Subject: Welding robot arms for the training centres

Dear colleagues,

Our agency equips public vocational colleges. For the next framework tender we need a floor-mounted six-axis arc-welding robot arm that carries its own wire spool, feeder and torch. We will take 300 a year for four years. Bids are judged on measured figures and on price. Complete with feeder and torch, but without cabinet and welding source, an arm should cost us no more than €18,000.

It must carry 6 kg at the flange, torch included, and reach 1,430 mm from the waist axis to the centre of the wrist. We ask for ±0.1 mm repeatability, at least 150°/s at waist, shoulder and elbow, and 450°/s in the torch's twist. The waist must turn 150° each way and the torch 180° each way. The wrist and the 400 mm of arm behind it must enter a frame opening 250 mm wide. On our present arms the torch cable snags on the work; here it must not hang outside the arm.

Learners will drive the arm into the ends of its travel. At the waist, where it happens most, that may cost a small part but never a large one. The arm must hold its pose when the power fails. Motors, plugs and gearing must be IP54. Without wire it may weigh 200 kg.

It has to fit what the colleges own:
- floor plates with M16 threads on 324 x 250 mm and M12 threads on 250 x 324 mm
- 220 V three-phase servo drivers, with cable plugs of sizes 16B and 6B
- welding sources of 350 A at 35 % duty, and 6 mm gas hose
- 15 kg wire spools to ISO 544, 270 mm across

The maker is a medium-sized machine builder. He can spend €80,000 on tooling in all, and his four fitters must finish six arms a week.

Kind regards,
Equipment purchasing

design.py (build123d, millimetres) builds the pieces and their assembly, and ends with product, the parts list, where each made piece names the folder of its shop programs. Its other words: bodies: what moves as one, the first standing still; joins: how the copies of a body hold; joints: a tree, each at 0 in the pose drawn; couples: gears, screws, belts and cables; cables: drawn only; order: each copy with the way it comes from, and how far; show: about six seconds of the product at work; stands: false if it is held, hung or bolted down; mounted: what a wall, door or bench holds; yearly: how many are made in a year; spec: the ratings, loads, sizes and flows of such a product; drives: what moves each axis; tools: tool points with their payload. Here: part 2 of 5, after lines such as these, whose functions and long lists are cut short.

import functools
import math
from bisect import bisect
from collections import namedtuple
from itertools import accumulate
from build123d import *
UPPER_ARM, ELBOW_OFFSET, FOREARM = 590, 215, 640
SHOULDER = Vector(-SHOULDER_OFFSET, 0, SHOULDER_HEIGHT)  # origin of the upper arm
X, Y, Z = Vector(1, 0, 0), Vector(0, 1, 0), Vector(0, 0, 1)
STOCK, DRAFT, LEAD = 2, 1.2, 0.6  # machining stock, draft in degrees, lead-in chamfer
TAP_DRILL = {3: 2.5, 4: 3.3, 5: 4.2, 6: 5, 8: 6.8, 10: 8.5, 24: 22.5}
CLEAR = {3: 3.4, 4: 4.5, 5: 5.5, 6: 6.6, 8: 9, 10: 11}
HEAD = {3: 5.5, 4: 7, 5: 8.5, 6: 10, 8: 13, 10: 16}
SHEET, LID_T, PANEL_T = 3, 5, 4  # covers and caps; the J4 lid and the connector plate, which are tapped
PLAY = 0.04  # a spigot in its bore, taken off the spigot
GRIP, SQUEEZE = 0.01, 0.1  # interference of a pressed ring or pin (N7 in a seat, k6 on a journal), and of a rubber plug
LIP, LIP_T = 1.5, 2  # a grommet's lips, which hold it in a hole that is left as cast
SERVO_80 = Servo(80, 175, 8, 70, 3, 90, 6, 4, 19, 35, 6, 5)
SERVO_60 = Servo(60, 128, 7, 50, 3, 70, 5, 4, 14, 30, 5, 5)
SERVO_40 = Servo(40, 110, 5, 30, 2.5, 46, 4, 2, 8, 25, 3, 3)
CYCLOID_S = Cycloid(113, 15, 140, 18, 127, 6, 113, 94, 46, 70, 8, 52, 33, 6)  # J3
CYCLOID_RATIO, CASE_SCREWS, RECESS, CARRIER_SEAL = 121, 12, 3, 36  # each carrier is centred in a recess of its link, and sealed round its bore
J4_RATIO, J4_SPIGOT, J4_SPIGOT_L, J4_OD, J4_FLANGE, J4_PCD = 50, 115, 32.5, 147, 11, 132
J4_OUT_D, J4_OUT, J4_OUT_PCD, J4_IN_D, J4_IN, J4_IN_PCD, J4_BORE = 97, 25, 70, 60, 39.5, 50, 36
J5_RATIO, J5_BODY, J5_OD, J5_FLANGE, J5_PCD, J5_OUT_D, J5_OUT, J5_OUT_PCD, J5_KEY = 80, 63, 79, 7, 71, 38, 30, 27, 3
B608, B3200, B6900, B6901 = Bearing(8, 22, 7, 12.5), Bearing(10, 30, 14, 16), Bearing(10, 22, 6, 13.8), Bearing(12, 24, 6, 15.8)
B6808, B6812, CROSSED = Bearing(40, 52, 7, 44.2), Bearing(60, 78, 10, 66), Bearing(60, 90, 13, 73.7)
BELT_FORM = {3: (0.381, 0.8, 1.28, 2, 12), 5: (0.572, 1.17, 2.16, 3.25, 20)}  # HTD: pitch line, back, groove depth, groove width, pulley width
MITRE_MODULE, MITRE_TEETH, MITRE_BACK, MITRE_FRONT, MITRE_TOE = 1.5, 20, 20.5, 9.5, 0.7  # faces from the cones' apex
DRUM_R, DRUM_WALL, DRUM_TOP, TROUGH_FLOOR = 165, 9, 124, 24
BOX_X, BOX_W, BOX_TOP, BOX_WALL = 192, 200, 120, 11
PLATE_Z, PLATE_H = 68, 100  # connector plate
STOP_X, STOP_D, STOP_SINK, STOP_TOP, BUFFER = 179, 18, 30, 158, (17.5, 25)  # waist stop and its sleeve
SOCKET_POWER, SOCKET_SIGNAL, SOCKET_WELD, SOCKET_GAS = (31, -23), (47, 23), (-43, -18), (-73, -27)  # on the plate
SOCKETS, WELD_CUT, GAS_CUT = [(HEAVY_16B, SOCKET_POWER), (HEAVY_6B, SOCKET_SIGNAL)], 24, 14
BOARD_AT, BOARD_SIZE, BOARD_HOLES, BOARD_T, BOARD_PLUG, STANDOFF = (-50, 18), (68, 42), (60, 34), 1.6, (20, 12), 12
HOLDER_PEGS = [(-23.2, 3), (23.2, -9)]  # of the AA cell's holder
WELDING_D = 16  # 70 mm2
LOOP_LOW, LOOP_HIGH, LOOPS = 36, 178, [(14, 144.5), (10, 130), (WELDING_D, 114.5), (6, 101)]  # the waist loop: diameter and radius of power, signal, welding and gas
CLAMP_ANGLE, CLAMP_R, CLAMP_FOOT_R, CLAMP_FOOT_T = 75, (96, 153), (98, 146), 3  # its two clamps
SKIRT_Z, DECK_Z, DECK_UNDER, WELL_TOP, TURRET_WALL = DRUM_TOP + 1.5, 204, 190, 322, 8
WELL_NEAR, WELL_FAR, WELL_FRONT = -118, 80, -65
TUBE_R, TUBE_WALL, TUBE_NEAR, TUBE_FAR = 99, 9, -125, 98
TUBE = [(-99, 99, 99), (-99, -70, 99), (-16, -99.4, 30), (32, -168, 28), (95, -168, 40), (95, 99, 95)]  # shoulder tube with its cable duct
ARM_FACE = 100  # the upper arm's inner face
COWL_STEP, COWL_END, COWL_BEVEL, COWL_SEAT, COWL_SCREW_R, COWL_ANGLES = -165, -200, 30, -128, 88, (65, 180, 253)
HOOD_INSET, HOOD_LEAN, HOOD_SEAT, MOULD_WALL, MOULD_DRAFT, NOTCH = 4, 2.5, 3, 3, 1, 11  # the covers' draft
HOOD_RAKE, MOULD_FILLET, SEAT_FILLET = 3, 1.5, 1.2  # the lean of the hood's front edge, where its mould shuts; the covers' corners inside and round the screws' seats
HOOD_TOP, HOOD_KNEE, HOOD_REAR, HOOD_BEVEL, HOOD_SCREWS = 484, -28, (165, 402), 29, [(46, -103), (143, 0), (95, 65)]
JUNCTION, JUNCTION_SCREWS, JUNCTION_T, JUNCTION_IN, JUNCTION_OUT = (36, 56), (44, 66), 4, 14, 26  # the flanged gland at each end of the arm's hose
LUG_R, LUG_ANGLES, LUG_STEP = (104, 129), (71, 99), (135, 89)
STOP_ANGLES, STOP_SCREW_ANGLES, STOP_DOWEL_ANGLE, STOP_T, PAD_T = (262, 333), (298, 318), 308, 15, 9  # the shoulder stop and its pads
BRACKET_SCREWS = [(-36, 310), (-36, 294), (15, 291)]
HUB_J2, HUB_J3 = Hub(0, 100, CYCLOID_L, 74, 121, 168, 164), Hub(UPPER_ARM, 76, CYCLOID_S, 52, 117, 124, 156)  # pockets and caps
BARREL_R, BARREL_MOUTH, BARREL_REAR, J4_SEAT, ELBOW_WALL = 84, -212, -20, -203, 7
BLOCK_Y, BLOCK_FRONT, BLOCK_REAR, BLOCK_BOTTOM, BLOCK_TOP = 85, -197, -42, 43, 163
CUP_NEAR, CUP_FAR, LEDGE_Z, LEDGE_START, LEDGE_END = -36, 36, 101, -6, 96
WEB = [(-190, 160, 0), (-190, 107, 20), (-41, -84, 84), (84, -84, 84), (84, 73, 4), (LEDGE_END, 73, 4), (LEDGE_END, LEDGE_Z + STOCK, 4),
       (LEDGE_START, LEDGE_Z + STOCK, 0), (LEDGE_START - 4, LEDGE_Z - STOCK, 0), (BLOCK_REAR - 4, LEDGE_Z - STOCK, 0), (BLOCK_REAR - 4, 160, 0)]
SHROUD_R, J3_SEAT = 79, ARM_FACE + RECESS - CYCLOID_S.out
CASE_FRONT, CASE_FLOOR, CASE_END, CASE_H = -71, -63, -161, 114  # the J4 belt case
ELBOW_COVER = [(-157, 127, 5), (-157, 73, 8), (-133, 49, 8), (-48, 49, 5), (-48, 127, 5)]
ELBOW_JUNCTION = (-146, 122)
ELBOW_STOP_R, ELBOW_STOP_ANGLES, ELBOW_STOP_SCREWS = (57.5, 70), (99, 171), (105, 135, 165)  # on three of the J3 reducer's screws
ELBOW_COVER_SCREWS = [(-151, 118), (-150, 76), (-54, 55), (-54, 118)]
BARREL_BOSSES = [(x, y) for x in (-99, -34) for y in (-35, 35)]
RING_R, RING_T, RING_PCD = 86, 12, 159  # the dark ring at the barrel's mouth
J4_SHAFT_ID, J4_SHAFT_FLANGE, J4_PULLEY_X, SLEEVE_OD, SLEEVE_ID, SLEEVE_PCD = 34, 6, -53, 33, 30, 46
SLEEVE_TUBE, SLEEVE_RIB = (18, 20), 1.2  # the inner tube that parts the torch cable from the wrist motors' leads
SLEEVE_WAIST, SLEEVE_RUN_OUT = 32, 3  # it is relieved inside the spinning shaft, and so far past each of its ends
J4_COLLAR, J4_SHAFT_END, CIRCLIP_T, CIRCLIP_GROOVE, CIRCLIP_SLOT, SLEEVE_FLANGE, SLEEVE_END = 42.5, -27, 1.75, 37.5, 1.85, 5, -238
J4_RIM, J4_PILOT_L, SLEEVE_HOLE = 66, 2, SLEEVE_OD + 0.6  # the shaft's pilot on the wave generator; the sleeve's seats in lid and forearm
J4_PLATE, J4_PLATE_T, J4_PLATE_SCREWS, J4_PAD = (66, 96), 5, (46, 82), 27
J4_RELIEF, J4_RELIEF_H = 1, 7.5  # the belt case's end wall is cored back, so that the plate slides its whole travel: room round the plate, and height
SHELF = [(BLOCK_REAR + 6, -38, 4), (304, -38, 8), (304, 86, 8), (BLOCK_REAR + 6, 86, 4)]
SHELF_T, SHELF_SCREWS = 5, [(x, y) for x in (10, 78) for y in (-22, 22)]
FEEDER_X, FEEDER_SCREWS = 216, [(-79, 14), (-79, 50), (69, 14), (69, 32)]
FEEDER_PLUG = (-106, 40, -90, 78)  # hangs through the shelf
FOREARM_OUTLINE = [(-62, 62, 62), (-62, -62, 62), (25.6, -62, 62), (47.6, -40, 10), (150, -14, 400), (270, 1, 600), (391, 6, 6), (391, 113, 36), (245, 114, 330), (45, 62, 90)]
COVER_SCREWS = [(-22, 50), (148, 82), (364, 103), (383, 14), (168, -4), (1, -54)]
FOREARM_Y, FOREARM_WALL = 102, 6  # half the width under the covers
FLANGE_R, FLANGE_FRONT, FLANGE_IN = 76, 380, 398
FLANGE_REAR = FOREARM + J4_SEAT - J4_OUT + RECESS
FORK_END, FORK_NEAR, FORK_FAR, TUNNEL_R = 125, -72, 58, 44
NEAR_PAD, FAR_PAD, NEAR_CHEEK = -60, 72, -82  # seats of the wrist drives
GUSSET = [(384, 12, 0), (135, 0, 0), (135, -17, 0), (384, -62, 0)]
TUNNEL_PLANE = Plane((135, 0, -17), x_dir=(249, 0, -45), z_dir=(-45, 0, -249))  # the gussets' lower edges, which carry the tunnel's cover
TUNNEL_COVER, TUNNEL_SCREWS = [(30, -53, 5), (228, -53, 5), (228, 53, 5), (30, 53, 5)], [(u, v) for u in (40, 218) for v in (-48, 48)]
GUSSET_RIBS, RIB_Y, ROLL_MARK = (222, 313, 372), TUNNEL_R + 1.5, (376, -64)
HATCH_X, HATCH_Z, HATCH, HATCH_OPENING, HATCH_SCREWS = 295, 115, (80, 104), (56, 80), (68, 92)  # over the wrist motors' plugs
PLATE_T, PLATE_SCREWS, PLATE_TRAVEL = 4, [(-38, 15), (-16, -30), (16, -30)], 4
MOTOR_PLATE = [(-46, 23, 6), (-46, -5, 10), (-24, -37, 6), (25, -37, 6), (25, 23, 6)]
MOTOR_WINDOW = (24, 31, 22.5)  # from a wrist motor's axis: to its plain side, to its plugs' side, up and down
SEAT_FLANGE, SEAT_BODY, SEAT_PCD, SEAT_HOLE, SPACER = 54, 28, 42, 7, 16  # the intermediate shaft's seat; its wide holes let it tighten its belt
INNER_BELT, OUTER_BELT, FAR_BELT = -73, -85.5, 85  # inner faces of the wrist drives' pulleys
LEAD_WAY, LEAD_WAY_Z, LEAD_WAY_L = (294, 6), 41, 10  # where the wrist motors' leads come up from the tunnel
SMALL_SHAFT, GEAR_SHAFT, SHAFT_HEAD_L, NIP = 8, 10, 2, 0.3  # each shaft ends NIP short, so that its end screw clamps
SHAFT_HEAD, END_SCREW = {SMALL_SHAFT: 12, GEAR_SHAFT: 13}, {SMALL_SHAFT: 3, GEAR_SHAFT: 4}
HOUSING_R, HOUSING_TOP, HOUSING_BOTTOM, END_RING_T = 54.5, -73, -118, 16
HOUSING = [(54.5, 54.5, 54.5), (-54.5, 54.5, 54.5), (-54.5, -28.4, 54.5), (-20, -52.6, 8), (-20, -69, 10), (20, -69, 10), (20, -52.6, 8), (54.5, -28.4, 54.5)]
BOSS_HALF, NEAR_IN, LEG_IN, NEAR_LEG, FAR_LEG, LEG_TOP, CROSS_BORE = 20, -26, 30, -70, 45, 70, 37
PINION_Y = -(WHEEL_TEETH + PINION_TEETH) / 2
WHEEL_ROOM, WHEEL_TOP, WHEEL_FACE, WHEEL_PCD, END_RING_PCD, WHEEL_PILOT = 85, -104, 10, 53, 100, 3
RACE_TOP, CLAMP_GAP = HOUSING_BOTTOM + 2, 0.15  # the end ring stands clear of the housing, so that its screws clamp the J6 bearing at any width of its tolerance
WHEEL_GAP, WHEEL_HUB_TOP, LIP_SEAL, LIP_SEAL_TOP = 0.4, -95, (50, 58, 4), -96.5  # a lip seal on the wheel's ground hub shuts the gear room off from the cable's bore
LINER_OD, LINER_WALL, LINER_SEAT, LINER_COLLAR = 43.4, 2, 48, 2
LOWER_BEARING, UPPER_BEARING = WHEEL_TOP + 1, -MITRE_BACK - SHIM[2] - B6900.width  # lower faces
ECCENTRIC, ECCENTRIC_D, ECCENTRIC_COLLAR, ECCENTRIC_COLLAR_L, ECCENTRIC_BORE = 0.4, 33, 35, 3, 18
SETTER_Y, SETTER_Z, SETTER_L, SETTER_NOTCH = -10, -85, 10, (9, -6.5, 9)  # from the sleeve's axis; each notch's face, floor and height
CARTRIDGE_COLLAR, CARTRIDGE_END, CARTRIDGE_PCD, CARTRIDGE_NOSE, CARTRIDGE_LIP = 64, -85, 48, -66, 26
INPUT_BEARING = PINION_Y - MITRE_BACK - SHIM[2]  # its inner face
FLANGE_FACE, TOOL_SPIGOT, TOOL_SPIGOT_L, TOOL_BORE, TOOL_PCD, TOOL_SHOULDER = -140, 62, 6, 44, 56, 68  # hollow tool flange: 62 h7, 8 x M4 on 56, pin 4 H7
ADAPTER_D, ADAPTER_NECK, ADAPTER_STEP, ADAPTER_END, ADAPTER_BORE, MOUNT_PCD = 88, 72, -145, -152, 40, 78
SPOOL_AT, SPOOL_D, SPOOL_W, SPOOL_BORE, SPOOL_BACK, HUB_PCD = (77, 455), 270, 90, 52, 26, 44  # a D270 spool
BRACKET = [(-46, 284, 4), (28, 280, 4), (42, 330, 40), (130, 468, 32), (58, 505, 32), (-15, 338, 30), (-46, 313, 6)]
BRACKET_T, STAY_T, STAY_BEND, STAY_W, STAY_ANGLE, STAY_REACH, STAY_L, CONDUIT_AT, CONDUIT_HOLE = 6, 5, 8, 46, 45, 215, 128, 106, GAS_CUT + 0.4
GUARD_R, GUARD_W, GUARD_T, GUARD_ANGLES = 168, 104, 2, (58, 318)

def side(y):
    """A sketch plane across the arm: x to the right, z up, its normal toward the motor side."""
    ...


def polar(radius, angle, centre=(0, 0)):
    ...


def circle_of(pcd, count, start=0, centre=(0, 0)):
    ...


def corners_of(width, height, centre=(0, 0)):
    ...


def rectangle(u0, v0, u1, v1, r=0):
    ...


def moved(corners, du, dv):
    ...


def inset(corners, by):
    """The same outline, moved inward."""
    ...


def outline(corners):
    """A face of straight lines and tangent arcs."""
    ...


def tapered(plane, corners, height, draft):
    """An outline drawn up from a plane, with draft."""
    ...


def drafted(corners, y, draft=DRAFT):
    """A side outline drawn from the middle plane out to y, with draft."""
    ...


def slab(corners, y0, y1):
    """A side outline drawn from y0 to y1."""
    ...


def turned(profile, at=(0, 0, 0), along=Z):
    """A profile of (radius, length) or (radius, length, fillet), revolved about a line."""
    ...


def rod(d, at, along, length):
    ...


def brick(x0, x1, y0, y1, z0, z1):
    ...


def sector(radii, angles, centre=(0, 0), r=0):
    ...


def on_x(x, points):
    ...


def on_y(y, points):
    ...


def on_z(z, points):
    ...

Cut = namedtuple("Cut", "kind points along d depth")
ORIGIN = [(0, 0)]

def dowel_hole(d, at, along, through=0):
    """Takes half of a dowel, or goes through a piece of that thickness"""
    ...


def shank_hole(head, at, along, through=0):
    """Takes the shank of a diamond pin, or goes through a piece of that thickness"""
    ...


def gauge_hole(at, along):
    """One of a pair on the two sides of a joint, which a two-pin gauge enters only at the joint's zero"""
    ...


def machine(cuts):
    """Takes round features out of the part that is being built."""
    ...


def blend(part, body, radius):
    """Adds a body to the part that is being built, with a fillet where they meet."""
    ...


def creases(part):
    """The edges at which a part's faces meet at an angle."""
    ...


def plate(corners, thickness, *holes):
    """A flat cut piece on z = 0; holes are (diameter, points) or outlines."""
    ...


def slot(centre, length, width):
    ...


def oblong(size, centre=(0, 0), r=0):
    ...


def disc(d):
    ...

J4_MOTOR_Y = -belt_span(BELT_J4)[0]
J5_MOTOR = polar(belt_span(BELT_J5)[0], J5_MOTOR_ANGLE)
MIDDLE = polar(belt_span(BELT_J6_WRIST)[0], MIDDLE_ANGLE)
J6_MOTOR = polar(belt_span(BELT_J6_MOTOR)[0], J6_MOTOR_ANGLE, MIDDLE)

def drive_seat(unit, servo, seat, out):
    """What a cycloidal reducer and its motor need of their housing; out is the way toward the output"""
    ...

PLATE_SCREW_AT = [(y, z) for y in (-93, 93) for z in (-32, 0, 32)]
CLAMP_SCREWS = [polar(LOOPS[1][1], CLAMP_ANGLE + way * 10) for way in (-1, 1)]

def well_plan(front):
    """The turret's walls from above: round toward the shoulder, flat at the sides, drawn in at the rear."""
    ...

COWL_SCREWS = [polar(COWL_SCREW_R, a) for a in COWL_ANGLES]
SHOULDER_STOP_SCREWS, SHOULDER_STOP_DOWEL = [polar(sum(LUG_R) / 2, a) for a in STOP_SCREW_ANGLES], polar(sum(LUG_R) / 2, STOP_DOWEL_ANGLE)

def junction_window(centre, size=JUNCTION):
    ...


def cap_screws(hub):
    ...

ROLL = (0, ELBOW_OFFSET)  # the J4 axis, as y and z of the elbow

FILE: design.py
J4_MOTOR = (J4_MOTOR_Y, ELBOW_OFFSET)
LID = [(84, 84, 84), (-33, 84, 83), (-63, 56.5, 14), (-158, 54.5, 6), (-158, -54.5, 6), (-63, -56.5, 14), (-33, -84, 83), (84, -84, 84)]
LID_SCREWS = [(-152, 22), (-152, -22), *[polar(77, a) for a in (40, 110, 250, 320)]]
J3_CUTS = drive_seat(CYCLOID_S, SERVO_80, Y * J3_SEAT, Y)
J4_WINDOW = moved(rectangle(-33, -32, 33, 32, 7), *J4_MOTOR)
J4_PLATE_ROOM = inset(oblong((J4_PLATE[0] + PLATE_TRAVEL, J4_PLATE[1]), J4_MOTOR, 8), -J4_RELIEF)
ELBOW_CUTS = {
    "J3 seat": Cut("face", on_y(J3_SEAT, ORIGIN), -Y, CYCLOID_S.od + 2, 3),
    "J3 motor face": Cut("face", on_y(J3_SEAT - CYCLOID_S.motor, ORIGIN), Y, 114, 3),
    **{"J3 " + name: cut for name, cut in J3_CUTS.items()},
    "mouth": Cut("face", on_x(BARREL_MOUTH, [ROLL]), X, 2 * BARREL_R + 8, 4),
    "J4 counterbore": Cut("room", on_x(BARREL_MOUTH, [ROLL]), X, J4_OD + 2, J4_SEAT - BARREL_MOUTH),
    "J4 spigot bore": Cut("seat", on_x(J4_SEAT, [ROLL]), X, J4_SPIGOT, 26),
    "J4 case screws": Cut("tap", on_x(J4_SEAT, circle_of(J4_PCD, 12, 15, ROLL)), X, 5, 12),
    "J4 case dowel": shank_hole(6, (J4_SEAT, J4_PCD / 2, ELBOW_OFFSET), X),
    "ring screws": Cut("tap", on_x(BARREL_MOUTH, circle_of(RING_PCD, 6, 0, ROLL)), X, 4, 10),
    "bearing face": Cut("face", on_x(J4_PULLEY_X - 5, [ROLL]), -X, 70, 3),
    "bearing seat": Cut("seat", on_x(J4_PULLEY_X - 5, [ROLL]), -X, B6808.od - GRIP, J4_PULLEY_X - 3 - CASE_FRONT),
    "plate screws": Cut("tap through", on_x(CASE_FLOOR, corners_of(*J4_PLATE_SCREWS, J4_MOTOR)), -X, 5, 13),
    "lid screws": Cut("tap", on_x(BARREL_REAR, moved(LID_SCREWS, *ROLL)), -X, 4, 9),
    "cover screws": Cut("tap", on_y(-BLOCK_Y + SHEET, ELBOW_COVER_SCREWS), Y, 4, 9),
    "shelf screws": Cut("tap", on_z(LEDGE_Z, SHELF_SCREWS), -Z, 6, 14),
    "boss threads": Cut("tap", on_z(ELBOW_OFFSET + BARREL_R, BARREL_BOSSES), -Z, 6, 7),
    "junction screws": Cut("tap through", on_y(BLOCK_Y, corners_of(*JUNCTION_SCREWS[::-1], ELBOW_JUNCTION)), -Y, 4, ELBOW_WALL + 2),
    "case plug": Cut("plug", on_y(CASE_END, [(-50, ELBOW_OFFSET - 8)]), Y, 8, 11),
    "J3 gauge": gauge_hole((SHROUD_R - 0.5, ARM_FACE - 10, 0), -X),
    "J4 gauge": gauge_hole((BARREL_MOUTH + 17, BARREL_R, ELBOW_OFFSET), -Y),
}
ELBOW_BLOCK = [(BLOCK_FRONT, BLOCK_TOP, 0), (BLOCK_FRONT, 104, 25), (-136, BLOCK_BOTTOM, 6), (BLOCK_REAR, BLOCK_BOTTOM, 6), (BLOCK_REAR, BLOCK_TOP, 0)]
ELBOW_BLOCK_FAR = [(BLOCK_FRONT, BLOCK_TOP, 0), (BLOCK_FRONT, 104, 25), (-171, 78, 6), (-114, 78, 6), (-100, 64, 12), (BLOCK_REAR, 64, 6), (BLOCK_REAR, BLOCK_TOP, 0)]
WRIST_WAY, J3_WAY, J4_WAY, FEEDER_WAY = (56, 128), (-60, 68), (-164, -74), (56, 91)  # where leads leave the terminal room
ROUND_WAY, WIDE_WAY, J4_SLOT, BUSH_L, J4_BUSH_L = 20, 30, (22, 12), 8, 7.5
# The leads in each grommet: diameter, and places from its middle
WRIST_LEADS, J3_LEADS, J4_LEADS = [(4.5, corners_of(6, 6))], [(7, [(-3, -2)]), (6, [(4, 2)])], [(6, [(11, 1.5), (-10, 1.5)])]
FEEDER_LEADS = [(WELDING_D, [(-5, 0)]), (7, [(8, 4)]), (6, [(8, -4)])]
J4_LIP = slot((0, 0), J4_SLOT[0] + 2 * LIP, J4_SLOT[1])  # the barrel leaves room for lips at the ends only


@functools.cache
def elbow_outside():
    with BuildPart() as elbow:
        add(rod(2 * BARREL_R, (BARREL_MOUTH - STOCK, *ROLL), X, BARREL_REAR - BARREL_MOUTH + 2 * STOCK))
        for corners, y in ((ELBOW_BLOCK, -BLOCK_Y), (ELBOW_BLOCK_FAR, BLOCK_Y), (WEB, CUP_NEAR), (WEB, CUP_FAR)):
            half = drafted(inset(corners, -1.2 if corners is not WEB else 0), y)
            add(half.fillet(3, half.faces().sort_by(Axis.Y)[0 if y < 0 else -1].edges()) if corners is not WEB else half)
        blend(elbow, turned([(0, 0), (SHROUD_R + 1, 0), (SHROUD_R - 1, TUBE_FAR), (0, TUBE_FAR)], along=Y), 2.5)
        case = drafted(moved(rectangle(CASE_FRONT - 2, -CASE_H / 2 - 2, BARREL_REAR + 8, CASE_H / 2 + 2, 8), 0, ELBOW_OFFSET), CASE_END, 1)
        add(case.fillet(3, case.faces().sort_by(Axis.Y)[0].edges()))
        blend(elbow, [turned([(0, 60), (12, 60), (11, BARREL_R, 2), (0, BARREL_R)], (x, y, ELBOW_OFFSET)) for x, y in BARREL_BOSSES], 1.5)
        add([drafted(moved(rectangle(BARREL_MOUTH + 1, BARREL_R - 4, BARREL_MOUTH + 13, BARREL_R + 4, 2), 0, ELBOW_OFFSET), y, 5) for y in (-7, 7)])  # zero mark
        add(brick(BARREL_REAR + STOCK, 0, -200, 100, 125, 320), mode=Mode.SUBTRACT)
    return elbow.part


def elbow_rooms():
    unit, inner = CYCLOID_S, BARREL_R - ELBOW_WALL
    seat, pad = J3_SEAT + STOCK, J3_SEAT - unit.motor - STOCK
    bulkhead = J4_PULLEY_X - 5 + STOCK
    barrel = turned([(0, BARREL_MOUTH - 4), (J4_OD / 2 - 1, BARREL_MOUTH - 4), (J4_OD / 2 - 1, J4_SEAT - STOCK), (J4_SPIGOT / 2 - STOCK, J4_SEAT - STOCK), (J4_SPIGOT / 2 - STOCK, J4_SEAT + 22), (inner, J4_SEAT + 26, 5),
                     (inner, CASE_FRONT - 1, 5), (23, CASE_FRONT - 1), (23, bulkhead + 3), (0, bulkhead + 3)], (0, *ROLL), X)
    with BuildPart() as case:
        extrude(Plane.YZ.offset(CASE_FLOOR - 1) * outline(moved(inset(LID, 5), *ROLL)), amount=BARREL_REAR - CASE_FLOOR + 5)
        extrude(Plane.YZ.offset(CASE_FLOOR - 1) * outline(J4_PLATE_ROOM), amount=J4_RELIEF_H)
        add(turned([(0, CASE_FRONT), (34, CASE_FRONT), (32, bulkhead), (0, bulkhead)], (0, *ROLL), X), mode=Mode.SUBTRACT)
        add([rod(13, p, -X, 20) for p in on_x(BARREL_REAR + 5, moved(LID_SCREWS, *ROLL))], mode=Mode.SUBTRACT)
        add(brick(CASE_FRONT, CASE_FLOOR + STOCK, J4_MOTOR_Y - J4_PAD, J4_MOTOR_Y + J4_PAD, 150, 280), mode=Mode.SUBTRACT)
        extrude(Plane.YZ.offset(CASE_FRONT - 4) * outline(J4_WINDOW), amount=20)
    with BuildPart() as terminals:
        add(slab(inset(ELBOW_BLOCK_FAR, ELBOW_WALL + 1), -BLOCK_Y + 10, BLOCK_Y - ELBOW_WALL))
        add(slab(inset(ELBOW_BLOCK, ELBOW_WALL + 0.5), -BLOCK_Y + 9, CUP_FAR - ELBOW_WALL))
        add(rod(2 * BARREL_R - 1, (BARREL_MOUTH, *ROLL), X, 200), mode=Mode.SUBTRACT)
        add(slab(junction_window(ELBOW_JUNCTION, JUNCTION[::-1]), BLOCK_Y - 12, BLOCK_Y + 2))
        add(slab(inset(ELBOW_COVER, 7), -BLOCK_Y - 2, -BLOCK_Y + 12))
        add([rod(13, p, Y, 20) for p in on_y(-BLOCK_Y - 3, ELBOW_COVER_SCREWS)], mode=Mode.SUBTRACT)
        add(slab(inset(ELBOW_COVER, -0.5), -BLOCK_Y - 2, -BLOCK_Y + SHEET))
        add([rod(d, (BLOCK_REAR + 6, *at), -X, 24) for d, at in ((ROUND_WAY, WRIST_WAY), (ROUND_WAY, J3_WAY), (WIDE_WAY, FEEDER_WAY))])
        extrude(Plane.XY.offset(140) * outline(slot(J4_WAY, *J4_SLOT)), amount=26)
        extrude(Plane.XY.offset(140) * outline(moved(inset(J4_LIP, -0.3), *J4_WAY)), amount=BLOCK_TOP - J4_BUSH_L - 140)
    with BuildPart() as cup:
        add(slab([(-118, 36, 4), (-36, -72, 72), (72, -72, 72), (72, 73, 10), (BLOCK_REAR + 3, 73, 6), (BLOCK_REAR + 3, 36, 4)], CUP_NEAR - 2, pad - 3))
        add(turned([(0, pad - 5), (56, pad - 5), (55, pad), (SERVO_80.pilot / 2 - STOCK, pad), (SERVO_80.pilot / 2 - STOCK, seat - unit.spigot_l - 5), (unit.spigot / 2 - STOCK, seat - unit.spigot_l - 5),
                    (unit.spigot / 2 - STOCK, seat), (unit.od / 2 + 1, seat), (unit.od / 2 + 1, TUBE_FAR + 2), (0, TUBE_FAR + 2)], along=Y))
    return [barrel, case.part, terminals.part, cup.part]


@functools.cache
def elbow_casting():
    with BuildPart() as elbow:
        add(elbow_outside())
        for room in elbow_rooms():
            add(room, mode=Mode.SUBTRACT)
    return elbow.part


def make_elbow_housing():
    with BuildPart() as elbow:
        add(elbow_casting())
        add(brick(BARREL_REAR, 0, -200, 100, 125, 320), mode=Mode.SUBTRACT)  # the lid's face
        add(brick(CASE_FLOOR, CASE_FLOOR + 4, J4_MOTOR_Y - J4_PAD - 1, J4_MOTOR_Y + J4_PAD + 1, 150, 280) & Solid.extrude(Plane.YZ.offset(CASE_FRONT) * outline(moved(inset(LID, 5), *ROLL)), X * 20), mode=Mode.SUBTRACT)
        add(brick(LEDGE_START - 5, LEDGE_END + 5, -50, 50, LEDGE_Z, LEDGE_Z + 4), mode=Mode.SUBTRACT)  # the shelf's seat
        machine(ELBOW_CUTS)
    return elbow.part


J5_OUT_Y = FAR_PAD - J5_OUT
J5_CASE_DOWEL, HATCH_SCREW_AT = polar(J5_PCD / 2, 15), corners_of(*HATCH_SCREWS, (HATCH_X, 0))
FOREARM_CUTS = {
    "flange": Cut("face", on_x(FLANGE_REAR, ORIGIN), -X, 2 * FLANGE_R + 8, 4),
    "J4 recess": Cut("seat", on_x(FLANGE_REAR, ORIGIN), -X, J4_OUT_D, RECESS),
    "sleeve seat": Cut("seat", on_x(FLANGE_REAR - RECESS, ORIGIN), -X, SLEEVE_HOLE, FLANGE_REAR - FLANGE_IN - 2),
    "J4 screws": Cut("drill", on_x(FLANGE_REAR - RECESS, circle_of(J4_OUT_PCD, 8, 22.5)), -X, CLEAR[6], 17),
    "J4 dowel": shank_hole(6, (FLANGE_REAR - RECESS, J4_OUT_PCD / 2, 0), -X, 17),
    "J4 gauge": gauge_hole((FLANGE_REAR - 10, FLANGE_R, 0), -Y),
    "J5 face": Cut("face", on_y(FAR_PAD, ORIGIN), -Y, J5_OD + 5, 3),
    "J5 bore": Cut("seat", on_y(FAR_PAD, ORIGIN), -Y, J5_BODY, FAR_PAD - FORK_FAR + 1),
    "J5 screws": Cut("tap through", on_y(FAR_PAD, circle_of(J5_PCD, 6, 45)), -Y, 4, FAR_PAD - FORK_FAR + 2),
    "J5 dowel": shank_hole(4, on_y(FAR_PAD, [J5_CASE_DOWEL])[0], -Y),
    "J5 gauge": gauge_hole((0, FORK_FAR + 6, 62.8), -Z),
    "support bore": Cut("seat", on_y(NEAR_CHEEK, ORIGIN), Y, B6812.od - GRIP, FORK_NEAR - NEAR_CHEEK + 1),
    "J5 plate screws": Cut("tap through", on_y(FAR_PAD, moved(PLATE_SCREWS, *J5_MOTOR)), -Y, 4, 13),
    "J6 plate screws": Cut("tap through", on_y(NEAR_PAD, moved(PLATE_SCREWS, *J6_MOTOR)), Y, 4, 13),
    "seat pad": Cut("face", on_y(NEAR_PAD, [MIDDLE]), Y, SEAT_FLANGE + 10, 3),
    "seat hole": Cut("room", on_y(NEAR_PAD, [MIDDLE]), Y, SEAT_BODY + 4, 12),
    "seat screws": Cut("tap through", on_y(NEAR_PAD, circle_of(SEAT_PCD, 3, 90, MIDDLE)), Y, 4, 13),
    "near cover screws": Cut("tap", on_y(-FOREARM_Y, COVER_SCREWS), Y, 4, 9),
    "far cover screws": Cut("tap", on_y(FOREARM_Y, COVER_SCREWS), -Y, 4, 9),
    "hatch screws": Cut("tap through", on_z(HATCH_Z, HATCH_SCREW_AT), -Z, 4, 9),
    "tunnel cover screws": Cut("tap", [TUNNEL_PLANE.from_local_coords(p) for p in TUNNEL_SCREWS], -TUNNEL_PLANE.z_dir, 4, 9),
}


def motor_pad(motor):
    return moved(inset(MOTOR_PLATE, -2.5), *motor)


def motor_window(motor):
    """The two motors' plugs face each other, under the hatch."""
    plain, plugs, half = MOTOR_WINDOW
    left, right = (plain, plugs) if motor == J5_MOTOR else (plugs, plain)
    return moved(rectangle(-left, -half, right, half, 6), *motor)


WINDOWS = [(J5_MOTOR, FAR_PAD - 10, FAR_PAD + 4), (J6_MOTOR, NEAR_PAD - 4, NEAR_PAD + 10)]
HATCH_SEAT = (HATCH_X - HATCH[0] / 2 - 10, HATCH_X + HATCH[0] / 2 + 3)


def roll_mark():
    """The round boss in front of the flange's foot, which shows J4's zero."""
    return turned([(0, -22), (9.5, -22, 2), (10, 0), (9.5, 22, 2), (0, 22)], (ROLL_MARK[0], 0, ROLL_MARK[1]), Y)


@functools.cache
def forearm_outside():
    grown = inset(FOREARM_OUTLINE, -FOREARM_Y * math.tan(math.radians(DRAFT)))
    with BuildPart() as forearm:
        add([drafted(grown, way * (FOREARM_Y + STOCK)) for way in (-1, 1)])
        blend(forearm, turned([(0, FLANGE_FRONT), (FLANGE_R, FLANGE_FRONT, 4), (FLANGE_R, FLANGE_REAR + STOCK), (0, FLANGE_REAR + STOCK)], along=X), 3)
        add([slab(GUSSET, y, y + 10) for y in (TUNNEL_R - 1, -TUNNEL_R - 9)])
        add([roll_mark(), *[rod(12, (x, RIB_Y, -17), Z, 40) for x in GUSSET_RIBS]])
        add([drafted(oblong((HATCH[0] + 2, 12), (HATCH_X, HATCH_Z - 3), 2), way * (HATCH[1] / 2 + 1)) for way in (-1, 1)])  # pad of the hatch
    return forearm.part


def forearm_rooms():
    lead_boss = rod(ROUND_WAY + 2 * LIP + 5, (*LEAD_WAY, LEAD_WAY_Z), Z, LEAD_WAY_L)
    with BuildPart() as way:  # the fork, and the tunnel in which the torch cable lies
        extrude(Plane.XY.offset(-90) * outline(rectangle(-90, FORK_NEAR, FORK_END, FORK_FAR, 16)), amount=220)
        add(rod(2 * TUNNEL_R, (FORK_END - 5, 0, 0), X, FLANGE_IN - FORK_END + 5))
        add(brick(FORK_END - 5, FLANGE_FRONT - 1, -TUNNEL_R + 0.5, TUNNEL_R - 0.5, -90, 0))
        add(rod(SLEEVE_ID, (FLANGE_FRONT, 0, 0), X, 50))
        add([rod(12, (x, RIB_Y, -20), Z, 50) for x in GUSSET_RIBS], mode=Mode.SUBTRACT)
        add([roll_mark(), lead_boss], mode=Mode.SUBTRACT)
    with BuildPart() as chamber:  # the two wrist motors lie across it
        add(slab(inset(FOREARM_OUTLINE, FOREARM_WALL - 1), NEAR_PAD + 9, FAR_PAD - 9))
        add(brick(FORK_END + FOREARM_WALL, 400, -100, 100, 24, 130), mode=Mode.INTERSECT)
        add(rod(2 * (TUNNEL_R + FOREARM_WALL), (0, 0, 0), X, 400), mode=Mode.SUBTRACT)
        add(lead_boss, mode=Mode.SUBTRACT)
        add(rod(ROUND_WAY, (*LEAD_WAY, 10), Z, 50))
        add([slab(inset(motor_window(motor), STOCK), y0, y1) for motor, y0, y1 in WINDOWS])
    pockets = []
    for floor, rim, pads in ((NEAR_PAD + STOCK, -FOREARM_Y - 4, [motor_pad(J6_MOTOR), moved(disc(SEAT_FLANGE + 6), *MIDDLE)]), (FAR_PAD - STOCK, FOREARM_Y + 4, [motor_pad(J5_MOTOR), disc(J5_OD + 2)])):
        out = math.copysign(1, rim)
        with BuildPart() as pocket:  # the belts' rooms
            add(slab(inset(FOREARM_OUTLINE, FOREARM_WALL - 1), floor, rim))
            add([rod(13, p, Y * out, 60) for p in on_y(floor - out, COVER_SCREWS)], mode=Mode.SUBTRACT)
            add([slab(pad, floor - out, floor + 2 * STOCK * out) for pad in pads], mode=Mode.SUBTRACT)
            if out < 0:
                add(brick(-90, FORK_END + FOREARM_WALL, NEAR_CHEEK, 0, -90, 130), mode=Mode.SUBTRACT)
        pockets.append(pocket.part)
    bores = [rod(B6812.od - 2 * STOCK, (0, NEAR_CHEEK - 3, 0), Y, 20), rod(J5_BODY - 2 * STOCK, (0, FORK_FAR - 3, 0), Y, 24)]
    return [way.part, *pockets, chamber.part, *bores]


@functools.cache
def forearm_casting():
    with BuildPart() as forearm:
        add(forearm_outside())
        for room in forearm_rooms():
            add(room, mode=Mode.SUBTRACT)
    return forearm.part


def make_forearm():
    with BuildPart() as forearm:
        add(forearm_casting())
        add(brick(-100, 450, -FOREARM_Y, FOREARM_Y, -100, 150), mode=Mode.INTERSECT)  # the covers' faces
        add([slab(motor_pad(J6_MOTOR), NEAR_PAD - 3, NEAR_PAD), slab(motor_pad(J5_MOTOR), FAR_PAD, FAR_PAD + 3)], mode=Mode.SUBTRACT)
        add([slab(motor_window(motor), y0, y1) for motor, y0, y1 in WINDOWS], mode=Mode.SUBTRACT)
        add(brick(*HATCH_SEAT, -FOREARM_Y, FOREARM_Y, HATCH_Z, HATCH_Z + 5), mode=Mode.SUBTRACT)
        extrude(Plane.XY.offset(HATCH_Z) * outline(oblong(HATCH_OPENING, (HATCH_X, 0), 8)), amount=-9, mode=Mode.SUBTRACT)
        machine(FOREARM_CUTS)
    return forearm.part


PINION, ECCENTRIC_AXIS = (0, PINION_Y), (ECCENTRIC, PINION_Y)
END_RING_SCREWS = circle_of(END_RING_PCD, 12, 270)[1:]  # the pinion stands in the twelfth's place
J5_DOWEL = polar(J5_OUT_PCD / 2, 270)
WRIST_CUTS = {
    "underside": Cut("face", on_z(HOUSING_BOTTOM, ORIGIN), Z, 150, 3),
    "wheel room": Cut("room", on_z(HOUSING_BOTTOM, ORIGIN), Z, WHEEL_ROOM, WHEEL_TOP + WHEEL_GAP - HOUSING_BOTTOM),
    "J6 bearing pilot": Cut("seat", on_z(HOUSING_BOTTOM, ORIGIN), Z, CROSSED.od, RACE_TOP - HOUSING_BOTTOM),
    "seal seat": Cut("seat", on_z(WHEEL_TOP + WHEEL_GAP, ORIGIN), Z, LIP_SEAL[1], LIP_SEAL_TOP - WHEEL_TOP - WHEEL_GAP),
    "hub room": Cut("room", on_z(LIP_SEAL_TOP, ORIGIN), Z, LIP_SEAL[0] + 2, WHEEL_HUB_TOP + WHEEL_GAP - LIP_SEAL_TOP),
    "cable bore": Cut("room", on_z(HOUSING_BOTTOM, ORIGIN), Z, TOOL_BORE + 2, HOUSING_TOP - HOUSING_BOTTOM + 1),
    "collar room": Cut("room", on_z(HOUSING_BOTTOM, [ECCENTRIC_AXIS]), Z, ECCENTRIC_COLLAR + 0.5, LOWER_BEARING + ECCENTRIC_COLLAR_L - HOUSING_BOTTOM),
    "eccentric seat": Cut("room", on_z(HOUSING_BOTTOM, [ECCENTRIC_AXIS]), Z, ECCENTRIC_D, -HOUSING_BOTTOM),
    **{f"{name} setting screws": Cut("tap through", [Vector(way * BOSS_HALF, PINION_Y + SETTER_Y, SETTER_Z)], X * -way, 5, SETTER_L) for name, way in (("front", -1), ("rear", 1))},
    "end ring screws": Cut("tap", on_z(HOUSING_BOTTOM, END_RING_SCREWS), Z, 4, 10),
    "plug face": Cut("face", on_z(LEG_TOP, [PINION]), -Z, 60, 3),
    "plug thread": Cut("tap through", on_z(LEG_TOP, [PINION]), -Z, 24, 18),
    "plug way": Cut("drill", on_z(LEG_TOP, [PINION]), -Z, TAP_DRILL[24], LEG_TOP),
    "near face": Cut("face", on_y(NEAR_LEG, ORIGIN), Y, 80, 3),
    "cross bore": Cut("seat", on_y(NEAR_LEG, ORIGIN), Y, CROSS_BORE, NEAR_IN - NEAR_LEG + 1),
    "cartridge screws": Cut("tap", on_y(NEAR_LEG, circle_of(CARTRIDGE_PCD, 4, 45)), Y, 4, 10.5),
    "far face": Cut("face", on_y(FAR_LEG, ORIGIN), -Y, 70, 3),
    "J5 recess": Cut("seat", on_y(FAR_LEG, ORIGIN), -Y, J5_OUT_D, FAR_LEG - J5_OUT_Y),
    "J5 screws": Cut("drill", on_y(J5_OUT_Y, circle_of(J5_OUT_PCD, 6)), -Y, CLEAR[5], J5_OUT_Y - LEG_IN + 2),
    "J5 dowel": shank_hole(4, on_y(J5_OUT_Y, [J5_DOWEL])[0], -Y),
    "J5 gauge": gauge_hole((0, LEG_IN + 7, 30), -Z),
}

@functools.cache
def wrist_casting():
    with BuildPart() as wrist:
        extrude(Plane.XY.offset(HOUSING_BOTTOM - 1) * outline(HOUSING), amount=HOUSING_TOP - HOUSING_BOTTOM + 1)
        fillet(wrist.faces().sort_by(Axis.Z)[-1].edges(), 1.5)
        extrude(Plane.XY.offset(HOUSING_TOP - 5) * outline([(BOSS_HALF, NEAR_IN, 4), (-BOSS_HALF, NEAR_IN, 4), *HOUSING[4:6]]), amount=LEG_TOP - HOUSING_TOP + 6)  # the pinion shaft's boss
        add(turned([(0, NEAR_LEG - 1), (33, NEAR_LEG - 1), (36, NEAR_LEG + 4, 3), (36, NEAR_IN, 3), (0, NEAR_IN)], along=Y))
        add(slab(rectangle(0, HOUSING_TOP - 2, 37, HOUSING_TOP + 4, 1.5), NEAR_IN - 11, NEAR_IN - 2))  # rib behind the boss
        add(slab([(-64, -2, 2), (-30, -7, 0), (-30, 7, 0), (-64, 2, 2)], NEAR_LEG + 3, NEAR_LEG + 15))  # zero mark
        add(slab([(-22, HOUSING_TOP - 5, 0), (22, HOUSING_TOP - 5, 0), (22, 0, 0), (-22, 0, 0)], LEG_IN, FAR_LEG - 1))
        add(turned([(0, LEG_IN), (30, LEG_IN, 3), (30, FAR_LEG + 1), (0, FAR_LEG + 1)], along=Y))
    return wrist.part


def make_wrist_housing():
    with BuildPart() as wrist:
        add(wrist_casting())
        machine(WRIST_CUTS)
    return wrist.part


# ================================================================ plastic covers, liners and clamps
def channel(plane, at, angle, width, height):
    """A round-ended channel in which a screw sits, open toward an angle; it widens along the plane's normal."""
    ends = [(z, width / 2 + z * math.tan(math.radians(MOULD_DRAFT))) for z in (0, height)]
    return Solid.make_loft([plane.location * Pos(*at, z) * Rot(0, 0, angle) * outline([(-r, r, r), (-r, -r, r), (60, -r, 0), (60, r, 0)]).outer_wire() for z, r in ends], ruled=True)


def wall_roots(part, seat):
    """The edges at which walls rise from a plane."""
    return [edge for edge in part.edges() if all(seat.contains(edge @ t, 0.01) for t in (0, 1)) and part.part.distance_to(edge @ 0.5 + seat.z_dir) < 0.2]


COWL_RIM = inset(TUBE, -TUBE_NEAR * math.tan(math.radians(DRAFT)))


def cowl_body(wall):
    """Side walls with draft, and a wide bevel."""
    lean = (TUBE_NEAR - COWL_STEP) * math.tan(math.radians(DRAFT))
    rims = [(TUBE_NEAR + wall / 3, wall), (COWL_STEP + wall / 3, wall + lean), (COWL_END + wall, COWL_BEVEL + wall / 2)]
    return Solid.make_loft([side(y) * outline(inset(COWL_RIM, by)).outer_wire() for y, by in rims], ruled=True)


@functools.cache
def cowl_outside():
    with BuildPart() as cowl:
        add(cowl_body(0))
        add([channel(side(COWL_SEAT), at, angle, NOTCH, 80) for at, angle in zip(COWL_SCREWS, COWL_ANGLES)], mode=Mode.SUBTRACT)
        fillet(wall_roots(cowl, side(COWL_SEAT)), SEAT_FILLET)
    return cowl.part


def make_shoulder_cowl():
    with BuildPart(mode=Mode.PRIVATE) as room:
        add(cowl_body(MOULD_WALL))
        add([channel(side(TUBE_NEAR + 2), at, angle, NOTCH + 2 * MOULD_WALL, 80) for at, angle in zip(COWL_SCREWS, COWL_ANGLES)], mode=Mode.SUBTRACT)
        fillet([edge for edge in creases(room) if edge.center().Y < TUBE_NEAR], MOULD_FILLET)
    with BuildPart() as cowl:
        add(cowl_outside())
        add(room.part, mode=Mode.SUBTRACT)
        add([rod(CLEAR[5], p, Y, 10) for p in on_y(COWL_SEAT, COWL_SCREWS)], mode=Mode.SUBTRACT)
    return cowl.part


HOOD_PLAN = [(-150, WELL_FAR, 0), (-150, WELL_NEAR, 0), *well_plan(0)[2:]]
HOOD_WAYS = (270, 0, 90)


def hood_body(wall):
    """Walls with draft under a roof that slopes to the rear, bevelled all round."""
    slope = (HOOD_REAR[1] - HOOD_TOP) / (HOOD_REAR[0] - HOOD_KNEE)
    roof = lambda drop: Plane((HOOD_KNEE, 0, HOOD_TOP - drop), x_dir=(1, 0, slope), z_dir=(-slope, 0, 1))
    plans = [outline(inset(HOOD_PLAN, HOOD_INSET + wall + by)) for by in (0, HOOD_LEAN, HOOD_BEVEL - 0.6 * wall)]
    planes = [Plane.XY.offset(WELL_TOP - wall), roof(HOOD_BEVEL + 0.5 * wall), roof(1.1 * wall)]
    rims = [(Solid.extrude(plan.moved(Pos(0, 0, WELL_TOP - 10)), Z * 300) & Face.make_rect(900, 900, plane)).faces()[0].outer_wire() for plan, plane in zip(plans, planes)]
    return Solid.make_loft(rims, ruled=True) & brick(-200, 200, -200, 200, 0, HOOD_TOP - wall)


@functools.cache
def hood_outside():
    with BuildPart() as hood:
        add(hood_body(0))
        add(tapered(Plane.XY.offset(WELL_TOP), inset(HOOD_PLAN, 1), HOOD_SEAT, 3))  # its foot
        add([channel(Plane.XY.offset(WELL_TOP + HOOD_SEAT), at, angle, NOTCH, 170) for at, angle in zip(HOOD_SCREWS, HOOD_WAYS)], mode=Mode.SUBTRACT)
        fillet(wall_roots(hood, Plane.XY.offset(WELL_TOP + HOOD_SEAT)), SEAT_FILLET)
    return hood.part


def hood_mouth():
    """What lies ahead of the hood, which closes on the turret's step and the shoulder tube."""
    radius, low = WELL_FRONT + 0.5 - SHOULDER.X, WELL_TOP - 1
    x, z = polar(radius, HOOD_RAKE, (SHOULDER.X, SHOULDER.Z))
    edge = lambda level: x + (z - level) * math.tan(math.radians(HOOD_RAKE))
    top = SHOULDER.Z + radius
    return slab([(-200, low, 0), (edge(low), low, 0), (edge(top), top, radius), (-200, top, 0)], -200, 200)


def make_motor_hood():
    with BuildPart(mode=Mode.PRIVATE) as room:
        add(hood_body(MOULD_WALL))
        add([channel(Plane.XY.offset(WELL_TOP - 5), at, angle, NOTCH + 2 * MOULD_WALL, 180) for at, angle in zip(HOOD_SCREWS, HOOD_WAYS)], mode=Mode.SUBTRACT)
        split(bisect_by=Plane.YZ.offset(WELL_FRONT - 25))
        fillet([edge for edge in creases(room) if edge.center().Z > WELL_TOP and edge.center().X > WELL_FRONT], MOULD_FILLET)
    with BuildPart() as hood:
        add(hood_outside())
        add(room.part, mode=Mode.SUBTRACT)
        add(hood_mouth(), mode=Mode.SUBTRACT)
        add([rod(CLEAR[5], p, Z, 10) for p in on_z(WELL_TOP, HOOD_SCREWS)], mode=Mode.SUBTRACT)
    return hood.part


SLEEVE_SCREWS = circle_of(SLEEVE_PCD, 3, 90)


def make_j4_sleeve():
    """Lines the spinning bore of J4, from the lid at z = 0 to its seat in the forearm"""
    end, r_in, r_out = SLEEVE_END - BARREL_REAR - LID_T, SLEEVE_ID / 2, SLEEVE_OD / 2
    front, rear = (x - BARREL_REAR - LID_T for x in (J4_SHAFT_AT - SLEEVE_RUN_OUT, J4_SHAFT_END + SLEEVE_RUN_OUT))
    with BuildPart() as sleeve:
        add(turned([(r_in, end), (r_out - LEAD, end), (r_out, end + 2), (r_out, 0), (SLEEVE_PCD / 2 + 5, 0), (SLEEVE_PCD / 2 + 5, SLEEVE_FLANGE, 1), (r_in, SLEEVE_FLANGE, 3)]))
        add(turned(rectangle(SLEEVE_WAIST / 2, front, SLEEVE_OD, rear, 1.5)), mode=Mode.SUBTRACT)
        add(turned([(SLEEVE_TUBE[0] / 2, end, 0.4), (SLEEVE_TUBE[1] / 2, end, 0.4), (SLEEVE_TUBE[1] / 2, 0, 0.4), (SLEEVE_TUBE[0] / 2, 0, 0.4)]))
        with BuildSketch(Plane.XY.offset(end + 3)):  # ribs carry the inner tube, and keep the leads on top
            with PolarLocations((SLEEVE_TUBE[1] + SLEEVE_ID) / 4, 3, 180, 270):
                Rectangle((SLEEVE_ID - SLEEVE_TUBE[1]) / 2 + 0.6, SLEEVE_RIB)
        extrude(amount=-end - 6)
        machine({"screws": Cut("drill", on_z(SLEEVE_FLANGE, SLEEVE_SCREWS), -Z, CLEAR[4], SLEEVE_FLANGE + 1)})
    return sleeve.part


def make_torch_liner():
    """Keeps the torch cable off the edges of the J6 bore; the adapter holds its collar against the flange"""
    r, nose, collar = LINER_OD / 2, ADAPTER_BORE / 2 - NIP, LINER_SEAT / 2 - NIP
    end, foot, top = ADAPTER_END + 3.5, FLANGE_FACE - LINER_COLLAR, HOUSING_TOP + 1
    with BuildPart() as liner:
        add(turned([(nose - LINER_WALL, end, 1), (nose, end), (nose, foot), (collar, foot), (collar, FLANGE_FACE), (r, FLANGE_FACE), (r, top, 0.4), (r - LINER_WALL, top, 1.4),
                    (r - LINER_WALL, FLANGE_FACE + 6), (nose - LINER_WALL, FLANGE_FACE)]))
    return liner.part


def loop_clamp(face, level):
    """A comb on the trough's floor or under the deck; the waist loop's leads snap into keyholes that are 0.4 tight"""
    way, (inner, outer), (near_foot, far_foot) = math.copysign(1, level - face), CLAMP_R, CLAMP_FOOT_R
    with BuildPart() as clamp:
        with BuildSketch(Plane.XZ.rotated((0, 0, CLAMP_ANGLE - 5))):
            corners = [(near_foot, face), (far_foot, face), (outer, face + 8 * way), (outer, level + 7 * way), (inner, level + 7 * way), (inner, face + 3 * way)]
            add(outline([(u, v, 0) for u, v in corners[::int(way)]]))
            for d, r in LOOPS:
                with Locations((r, level)):
                    Circle(d / 2 - 0.2, mode=Mode.SUBTRACT)
                with Locations((r, level + 5 * way)):
                    Rectangle(0.8 * d, 10, mode=Mode.SUBTRACT)
        revolve(revolution_arc=10)
        extrude(Plane.XY.offset(face) * sector(CLAMP_FOOT_R, (CLAMP_ANGLE - 14, CLAMP_ANGLE + 14), r=3), amount=CLAMP_FOOT_T, dir=Z * way)
        machine({"screws": Cut("drill", on_z(face, CLAMP_SCREWS), Z * way, CLEAR[4], CLAMP_FOOT_T + 1)})
    return clamp.part


def make_base_cable_clamp():
    return loop_clamp(TROUGH_FLOOR, LOOP_LOW)


def make_turret_cable_clamp():
    return loop_clamp(DECK_UNDER, LOOP_HIGH)


# ================================================================ sheet and plate
# Each flat piece: outline, thickness, what the laser cuts out, and the holes that are finished in a jig.
Flat = namedtuple("Flat", "corners thickness holes cuts")
SOCKET_SCREW_AT = [screw for socket, at in SOCKETS for screw in corners_of(*socket.screws, at)]
HUB_SCREWS = circle_of(HUB_PCD, 4, STAY_ANGLE + 45)
GUARD_PLATE_T, GUARD_HUB = 3, 40


def tapped(d, points, thickness):
    return Cut("tap through", on_z(thickness, points), -Z, d, thickness + 1)


def arm_cap(hub):
    return Flat(disc(hub.cap - 1), SHEET, [(CLEAR[4], cap_screws(hub))], {})


FLATS = {
    "forearm cover": Flat(FOREARM_OUTLINE, SHEET, [(CLEAR[4], COVER_SCREWS)], {}),
    "forearm hatch": Flat(oblong(HATCH, (HATCH_X, 0), 6), SHEET, [(CLEAR[4], HATCH_SCREW_AT)], {}),
    "tunnel cover": Flat(TUNNEL_COVER, SHEET, [(CLEAR[4], TUNNEL_SCREWS)], {}),
    "shoulder cap": arm_cap(HUB_J2),
    "elbow cap": arm_cap(HUB_J3),
    "elbow cover": Flat(ELBOW_COVER, SHEET, [(CLEAR[4], ELBOW_COVER_SCREWS)], {}),
    "j4 lid": Flat(LID, LID_T, [(CLEAR[4], LID_SCREWS), (SLEEVE_HOLE, ORIGIN)], {"sleeve screws": tapped(4, SLEEVE_SCREWS, LID_T)}),
    "connector plate": Flat(rectangle(-BOX_W / 2, -PLATE_H / 2, BOX_W / 2, PLATE_H / 2, 5), PANEL_T,
                            [(CLEAR[5], PLATE_SCREW_AT), (WELD_CUT + 0.4, [SOCKET_WELD]), (GAS_CUT + 0.4, [SOCKET_GAS]),
                             *[oblong(socket.cut, at, 3) for socket, at in SOCKETS]],
                            {"socket screws": tapped(4, SOCKET_SCREW_AT, PANEL_T), "standoffs": Cut("drill", on_z(PANEL_T, corners_of(*BOARD_HOLES, BOARD_AT)), -Z, 4.2, PANEL_T + 1)}),
    "j4 motor plate": Flat(rectangle(-J4_PLATE[0] / 2, -J4_PLATE[1] / 2, J4_PLATE[0] / 2, J4_PLATE[1] / 2, 8), J4_PLATE_T,
                           [(SERVO_60.pilot + 0.3, ORIGIN), *[slot(at, PLATE_TRAVEL, CLEAR[5]) for at in corners_of(*J4_PLATE_SCREWS)]],
                           {"motor screws": tapped(5, circle_of(SERVO_60.pcd, 4, 45), J4_PLATE_T)}),
    "wrist motor plate": Flat(MOTOR_PLATE, PLATE_T, [(SERVO_40.pilot + 0.3, ORIGIN), *[slot(at, PLATE_TRAVEL, CLEAR[4]) for at in PLATE_SCREWS]],
                              {"motor screws": tapped(4, circle_of(SERVO_40.pcd, 4, 45), PLATE_T)}),
    "feeder shelf": Flat(SHELF, SHELF_T, [moved(inset(rectangle(*FEEDER_PLUG, 2), -1.5), FEEDER_X, 0)], {"ledge screws": Cut("sink", on_z(SHELF_T, SHELF_SCREWS), -Z, 6, SHELF_T + 1),
                                              "feeder screws": tapped(6, moved(FEEDER_SCREWS, FEEDER_X, 0), SHELF_T)}),
    "spool bracket": Flat(BRACKET, BRACKET_T, [(CLEAR[6], BRACKET_SCREWS + moved(HUB_SCREWS, *SPOOL_AT))], {}),
}


def flat_piece(name):
    corners, thickness, holes, cuts = FLATS[name]
    with BuildPart() as piece:
        add(plate(corners, thickness, *holes))
        machine(cuts)
    return piece.part


def make_forearm_cover():
    return flat_piece("forearm cover")


def make_forearm_hatch():
    return flat_piece("forearm hatch")


def make_tunnel_cover():
    return flat_piece("tunnel cover")


def make_shoulder_cap():
    return flat_piece("shoulder cap")


def make_elbow_cap():
    return flat_piece("elbow cap")


def make_elbow_cover():
    return flat_piece("elbow cover")


def make_j4_lid():
    return flat_piece("j4 lid")


def make_connector_plate():
    return flat_piece("connector plate")


def make_j4_motor_plate():
    return flat_piece("j4 motor plate")


def make_wrist_motor_plate():
    return flat_piece("wrist motor plate")


def make_feeder_shelf():
    return flat_piece("feeder shelf")


def make_spool_bracket():
    return flat_piece("spool bracket")


STAY_TAIL = 30


def make_conduit_stay():
    with BuildPart() as stay:
        add(slab([(-STAY_TAIL, 0, 0), (STAY_REACH + STAY_T, 0, STAY_BEND + STAY_T), (STAY_REACH + STAY_T, STAY_L, 0), (STAY_REACH, STAY_L, 0), (STAY_REACH, STAY_T, STAY_BEND), (-STAY_TAIL, STAY_T, 0)], -STAY_W / 2, STAY_W / 2))
        machine({"hub screws": Cut("drill", on_z(STAY_T, circle_of(HUB_PCD, 4, 45)), -Z, CLEAR[6], STAY_T + 1),
                 "conduit": Cut("drill", on_x(STAY_REACH, [(0, CONDUIT_AT)]), X, CONDUIT_HOLE, STAY_T + 1)})
    return stay.part


def make_guard_plate():
    with BuildPart() as guard:
        with BuildSketch() as sheet:
            add(sector((30, GUARD_R), GUARD_ANGLES))
            Circle(GUARD_HUB)
            fillet([corner for corner in sheet.vertices() if Vector(corner).length < GUARD_HUB + 1 and abs(corner.Y) > 1], 5)
            with Locations(*HUB_SCREWS):
                Circle(CLEAR[6] / 2, mode=Mode.SUBTRACT)
        extrude(amount=GUARD_PLATE_T)
    return guard.part


def make_guard_band():
    with BuildPart() as band:
        extrude(sector((GUARD_R, GUARD_R + GUARD_T), GUARD_ANGLES), amount=GUARD_W, dir=Z)
    return band.part


def sunk(d, points, along, depth):
    """A counterbore for a cap screw, and its hole."""
    return {f"M{d} heads": Cut("counterbore", points, along, HEAD[d] + (0.5 if d < 6 else 1), d + 0.4), f"M{d} holes": Cut("drill", points, along, CLEAR[d], depth + 1)}


SHOULDER_STOP_CUTS = {**sunk(8, on_z(0, SHOULDER_STOP_SCREWS), Z, STOP_T), "dowel": dowel_hole(8, (*SHOULDER_STOP_DOWEL, 0), Z, STOP_T + 1)}
ELBOW_STOP_CUTS = {"screws": Cut("drill", on_z(0, [polar(CYCLOID_S.pcd / 2, a) for a in ELBOW_STOP_SCREWS]), Z, CLEAR[6], STOP_T + 1)}
STOP_CORNER = 1.5


def stop_block(radii, angles, cuts):
    with BuildPart() as stop:
        extrude(sector(radii, angles, r=STOP_CORNER), amount=STOP_T, dir=Z)
        machine(cuts)
    return stop.part


def make_shoulder_stop():
    """The arm's lug meets a pad on one end of it, 4 degrees past either limit of J2"""
    return stop_block(LUG_R, STOP_ANGLES, SHOULDER_STOP_CUTS)


def make_elbow_stop():
    """The arm's pin meets a pad on one end of it, 4 degrees past either limit of J3"""
    return stop_block(ELBOW_STOP_R, ELBOW_STOP_ANGLES, ELBOW_STOP_CUTS)


def make_battery_board():
    return plate(rectangle(-BOARD_SIZE[0] / 2, -BOARD_SIZE[1] / 2, BOARD_SIZE[0] / 2, BOARD_SIZE[1] / 2, 2), BOARD_T, (3.2, corners_of(*BOARD_HOLES)), (2.6, HOLDER_PEGS))


# ================================================================ turned and milled pieces
# Each turned piece: its outside and its bore as steps (diameter, z) from the bottom up, each z where its step begins; then the top.
Round = namedtuple("Round", "outside bore top cuts keys")


def stepped(steps, top, way):
    """The line of such steps, with a lead-in on each edge that stands out (way 1: outside, -1: bore); a groove's edges stay sharp."""
    line, ends = [], [z for _, z in steps[1:]] + [top]
    for k, (d, z) in enumerate(steps):
        r, end = d / 2, ends[k]
        rise = [way * (d - steps[j][0]) / 2 * (ends[j] - steps[j][1] >= 2) if 0 <= j < len(steps) else 1 for j in (k - 1, k + 1)]
        low, high = [(LEAD if d > 30 else NIP) * (step >= 1 and end - z > 1.5) for step in rise]
        line += [(r - way * low, z), (r, z + low)] if low else [(r, z)]
        line += [(r, end - high), (r - way * high, end)] if high else [(r, end)]
    return line


def profile_of(piece):
    inner = stepped(piece.bore, piece.top, -1) if piece.bore else [(0, piece.outside[0][1]), (0, piece.top)]
    return stepped(piece.outside, piece.top, 1) + inner[::-1]


def end_thread(shaft, top):
    return {"end screw": Cut("tap", [Z * top], -Z, END_SCREW[shaft], 2 * END_SCREW[shaft] + 2)}


def headed_shaft(d, length, keys):
    return Round([(SHAFT_HEAD[d], -SHAFT_HEAD_L), (d, 0)], [], length - NIP, end_thread(d, length - NIP), [(d, z) for z in keys])


PULLEY_W = BELT_FORM[3][4]
J4_SHAFT_AT = J4_SEAT + J4_IN
J4_BEARING_X = J4_PULLEY_X - 5 - B6808.width
CIRCLIP_X = J4_PULLEY_X + BELT_FORM[5][4]
SEAT_END = NEAR_PAD - PLATE_T + 2 * B608.width + SPACER
INPUT_AT = PINION_Y - MITRE_FRONT
RACE_BOTTOM = RACE_TOP - CROSSED.width
WHEEL_SCREWS, TOOL_SCREWS = circle_of(WHEEL_PCD, 8)[1:], circle_of(TOOL_PCD, 8, 22.5)  # the flange's pin hole lies in the eighth wheel screw's place
FLANGE_TOP, MITRE_L, ECCENTRIC_TOP = RACE_TOP - WHEEL_PILOT - NIP, MITRE_BACK - MITRE_FRONT, UPPER_BEARING + B6900.width
MOUNT_SCREWS, MOUNT_DOWEL = circle_of(MOUNT_PCD, 4, 45), Vector(MOUNT_PCD / 2, 0, ADAPTER_END)
MOUNT_HOLE = dowel_hole(4, MOUNT_DOWEL, -Z, 12)
ADAPTER_TOP = FLANGE_FACE + TOOL_SPIGOT_L / 2
J4_JOURNAL, J5_JOURNAL, LOWER_JOURNAL, UPPER_JOURNAL = (bearing.bore + GRIP for bearing in (B6808, B6812, B6901, B6900))
ROUNDS = {
    "j4 ring": Round([(2 * RING_R, 0)], [(J4_OD + 2, 0)], RING_T, sunk(4, on_z(RING_T, circle_of(RING_PCD, 6)), -Z, RING_T), []),
    "waist stop": Round([(STOP_D - PLAY, BOX_TOP - STOP_SINK)], [], STOP_TOP, {}, []),
    "j4 drive shaft": Round([(d, x - J4_SHAFT_AT) for d, x in ((J4_RIM, J4_SHAFT_AT - J4_PILOT_L), (J4_COLLAR, J4_SHAFT_AT + J4_SHAFT_FLANGE), (J4_JOURNAL, J4_BEARING_X),
                                                               (CIRCLIP_GROOVE, CIRCLIP_X), (J4_JOURNAL, CIRCLIP_X + CIRCLIP_SLOT))], [(J4_IN_D, -J4_PILOT_L), (J4_SHAFT_ID, 0)], J4_SHAFT_END - J4_SHAFT_AT,
                            {"screws": Cut("drill", on_z(0, circle_of(J4_IN_PCD, 6, 30)), Z, CLEAR[4], J4_SHAFT_FLANGE + 1)}, [(B6808.bore, CIRCLIP_X - 10 - J4_SHAFT_AT)]),
    "bearing seat": Round([(SEAT_BODY, NEAR_PAD - SEAT_END), (SEAT_FLANGE, 0)], [(B608.od - GRIP, NEAR_PAD - SEAT_END), (B608.od - 3, PLATE_T - B608.width - SPACER), (B608.od - GRIP, PLATE_T - B608.width)], PLATE_T,
                          {"screws": Cut("drill", on_z(PLATE_T, circle_of(SEAT_PCD, 3, 90)), -Z, SEAT_HOLE, PLATE_T + 1)}, []),
    "bearing spacer": Round([(SHAFT_HEAD[SMALL_SHAFT] - 0.5, 0)], [(SMALL_SHAFT + 0.1, 0)], SPACER, {}, []),
    "intermediate shaft": headed_shaft(SMALL_SHAFT, SEAT_END - OUTER_BELT + PULLEY_W, [SEAT_END - y + PULLEY_W / 2 for y in (INNER_BELT, OUTER_BELT)]),
    "j6 input shaft": headed_shaft(GEAR_SHAFT, INPUT_AT - OUTER_BELT + PULLEY_W, [MITRE_L / 2, INPUT_AT - OUTER_BELT + PULLEY_W / 2]),
    "j6 cartridge": Round([(CROSS_BORE - PLAY, -CARTRIDGE_NOSE), (CARTRIDGE_COLLAR, -NEAR_LEG), (J5_JOURNAL, -FORK_NEAR)], [(B3200.od - GRIP, -CARTRIDGE_NOSE), (CARTRIDGE_LIP, B3200.width - INPUT_BEARING)], -CARTRIDGE_END,
                          sunk(4, on_z(-CARTRIDGE_END, circle_of(CARTRIDGE_PCD, 4, 45)), -Z, NEAR_LEG - CARTRIDGE_END), []),
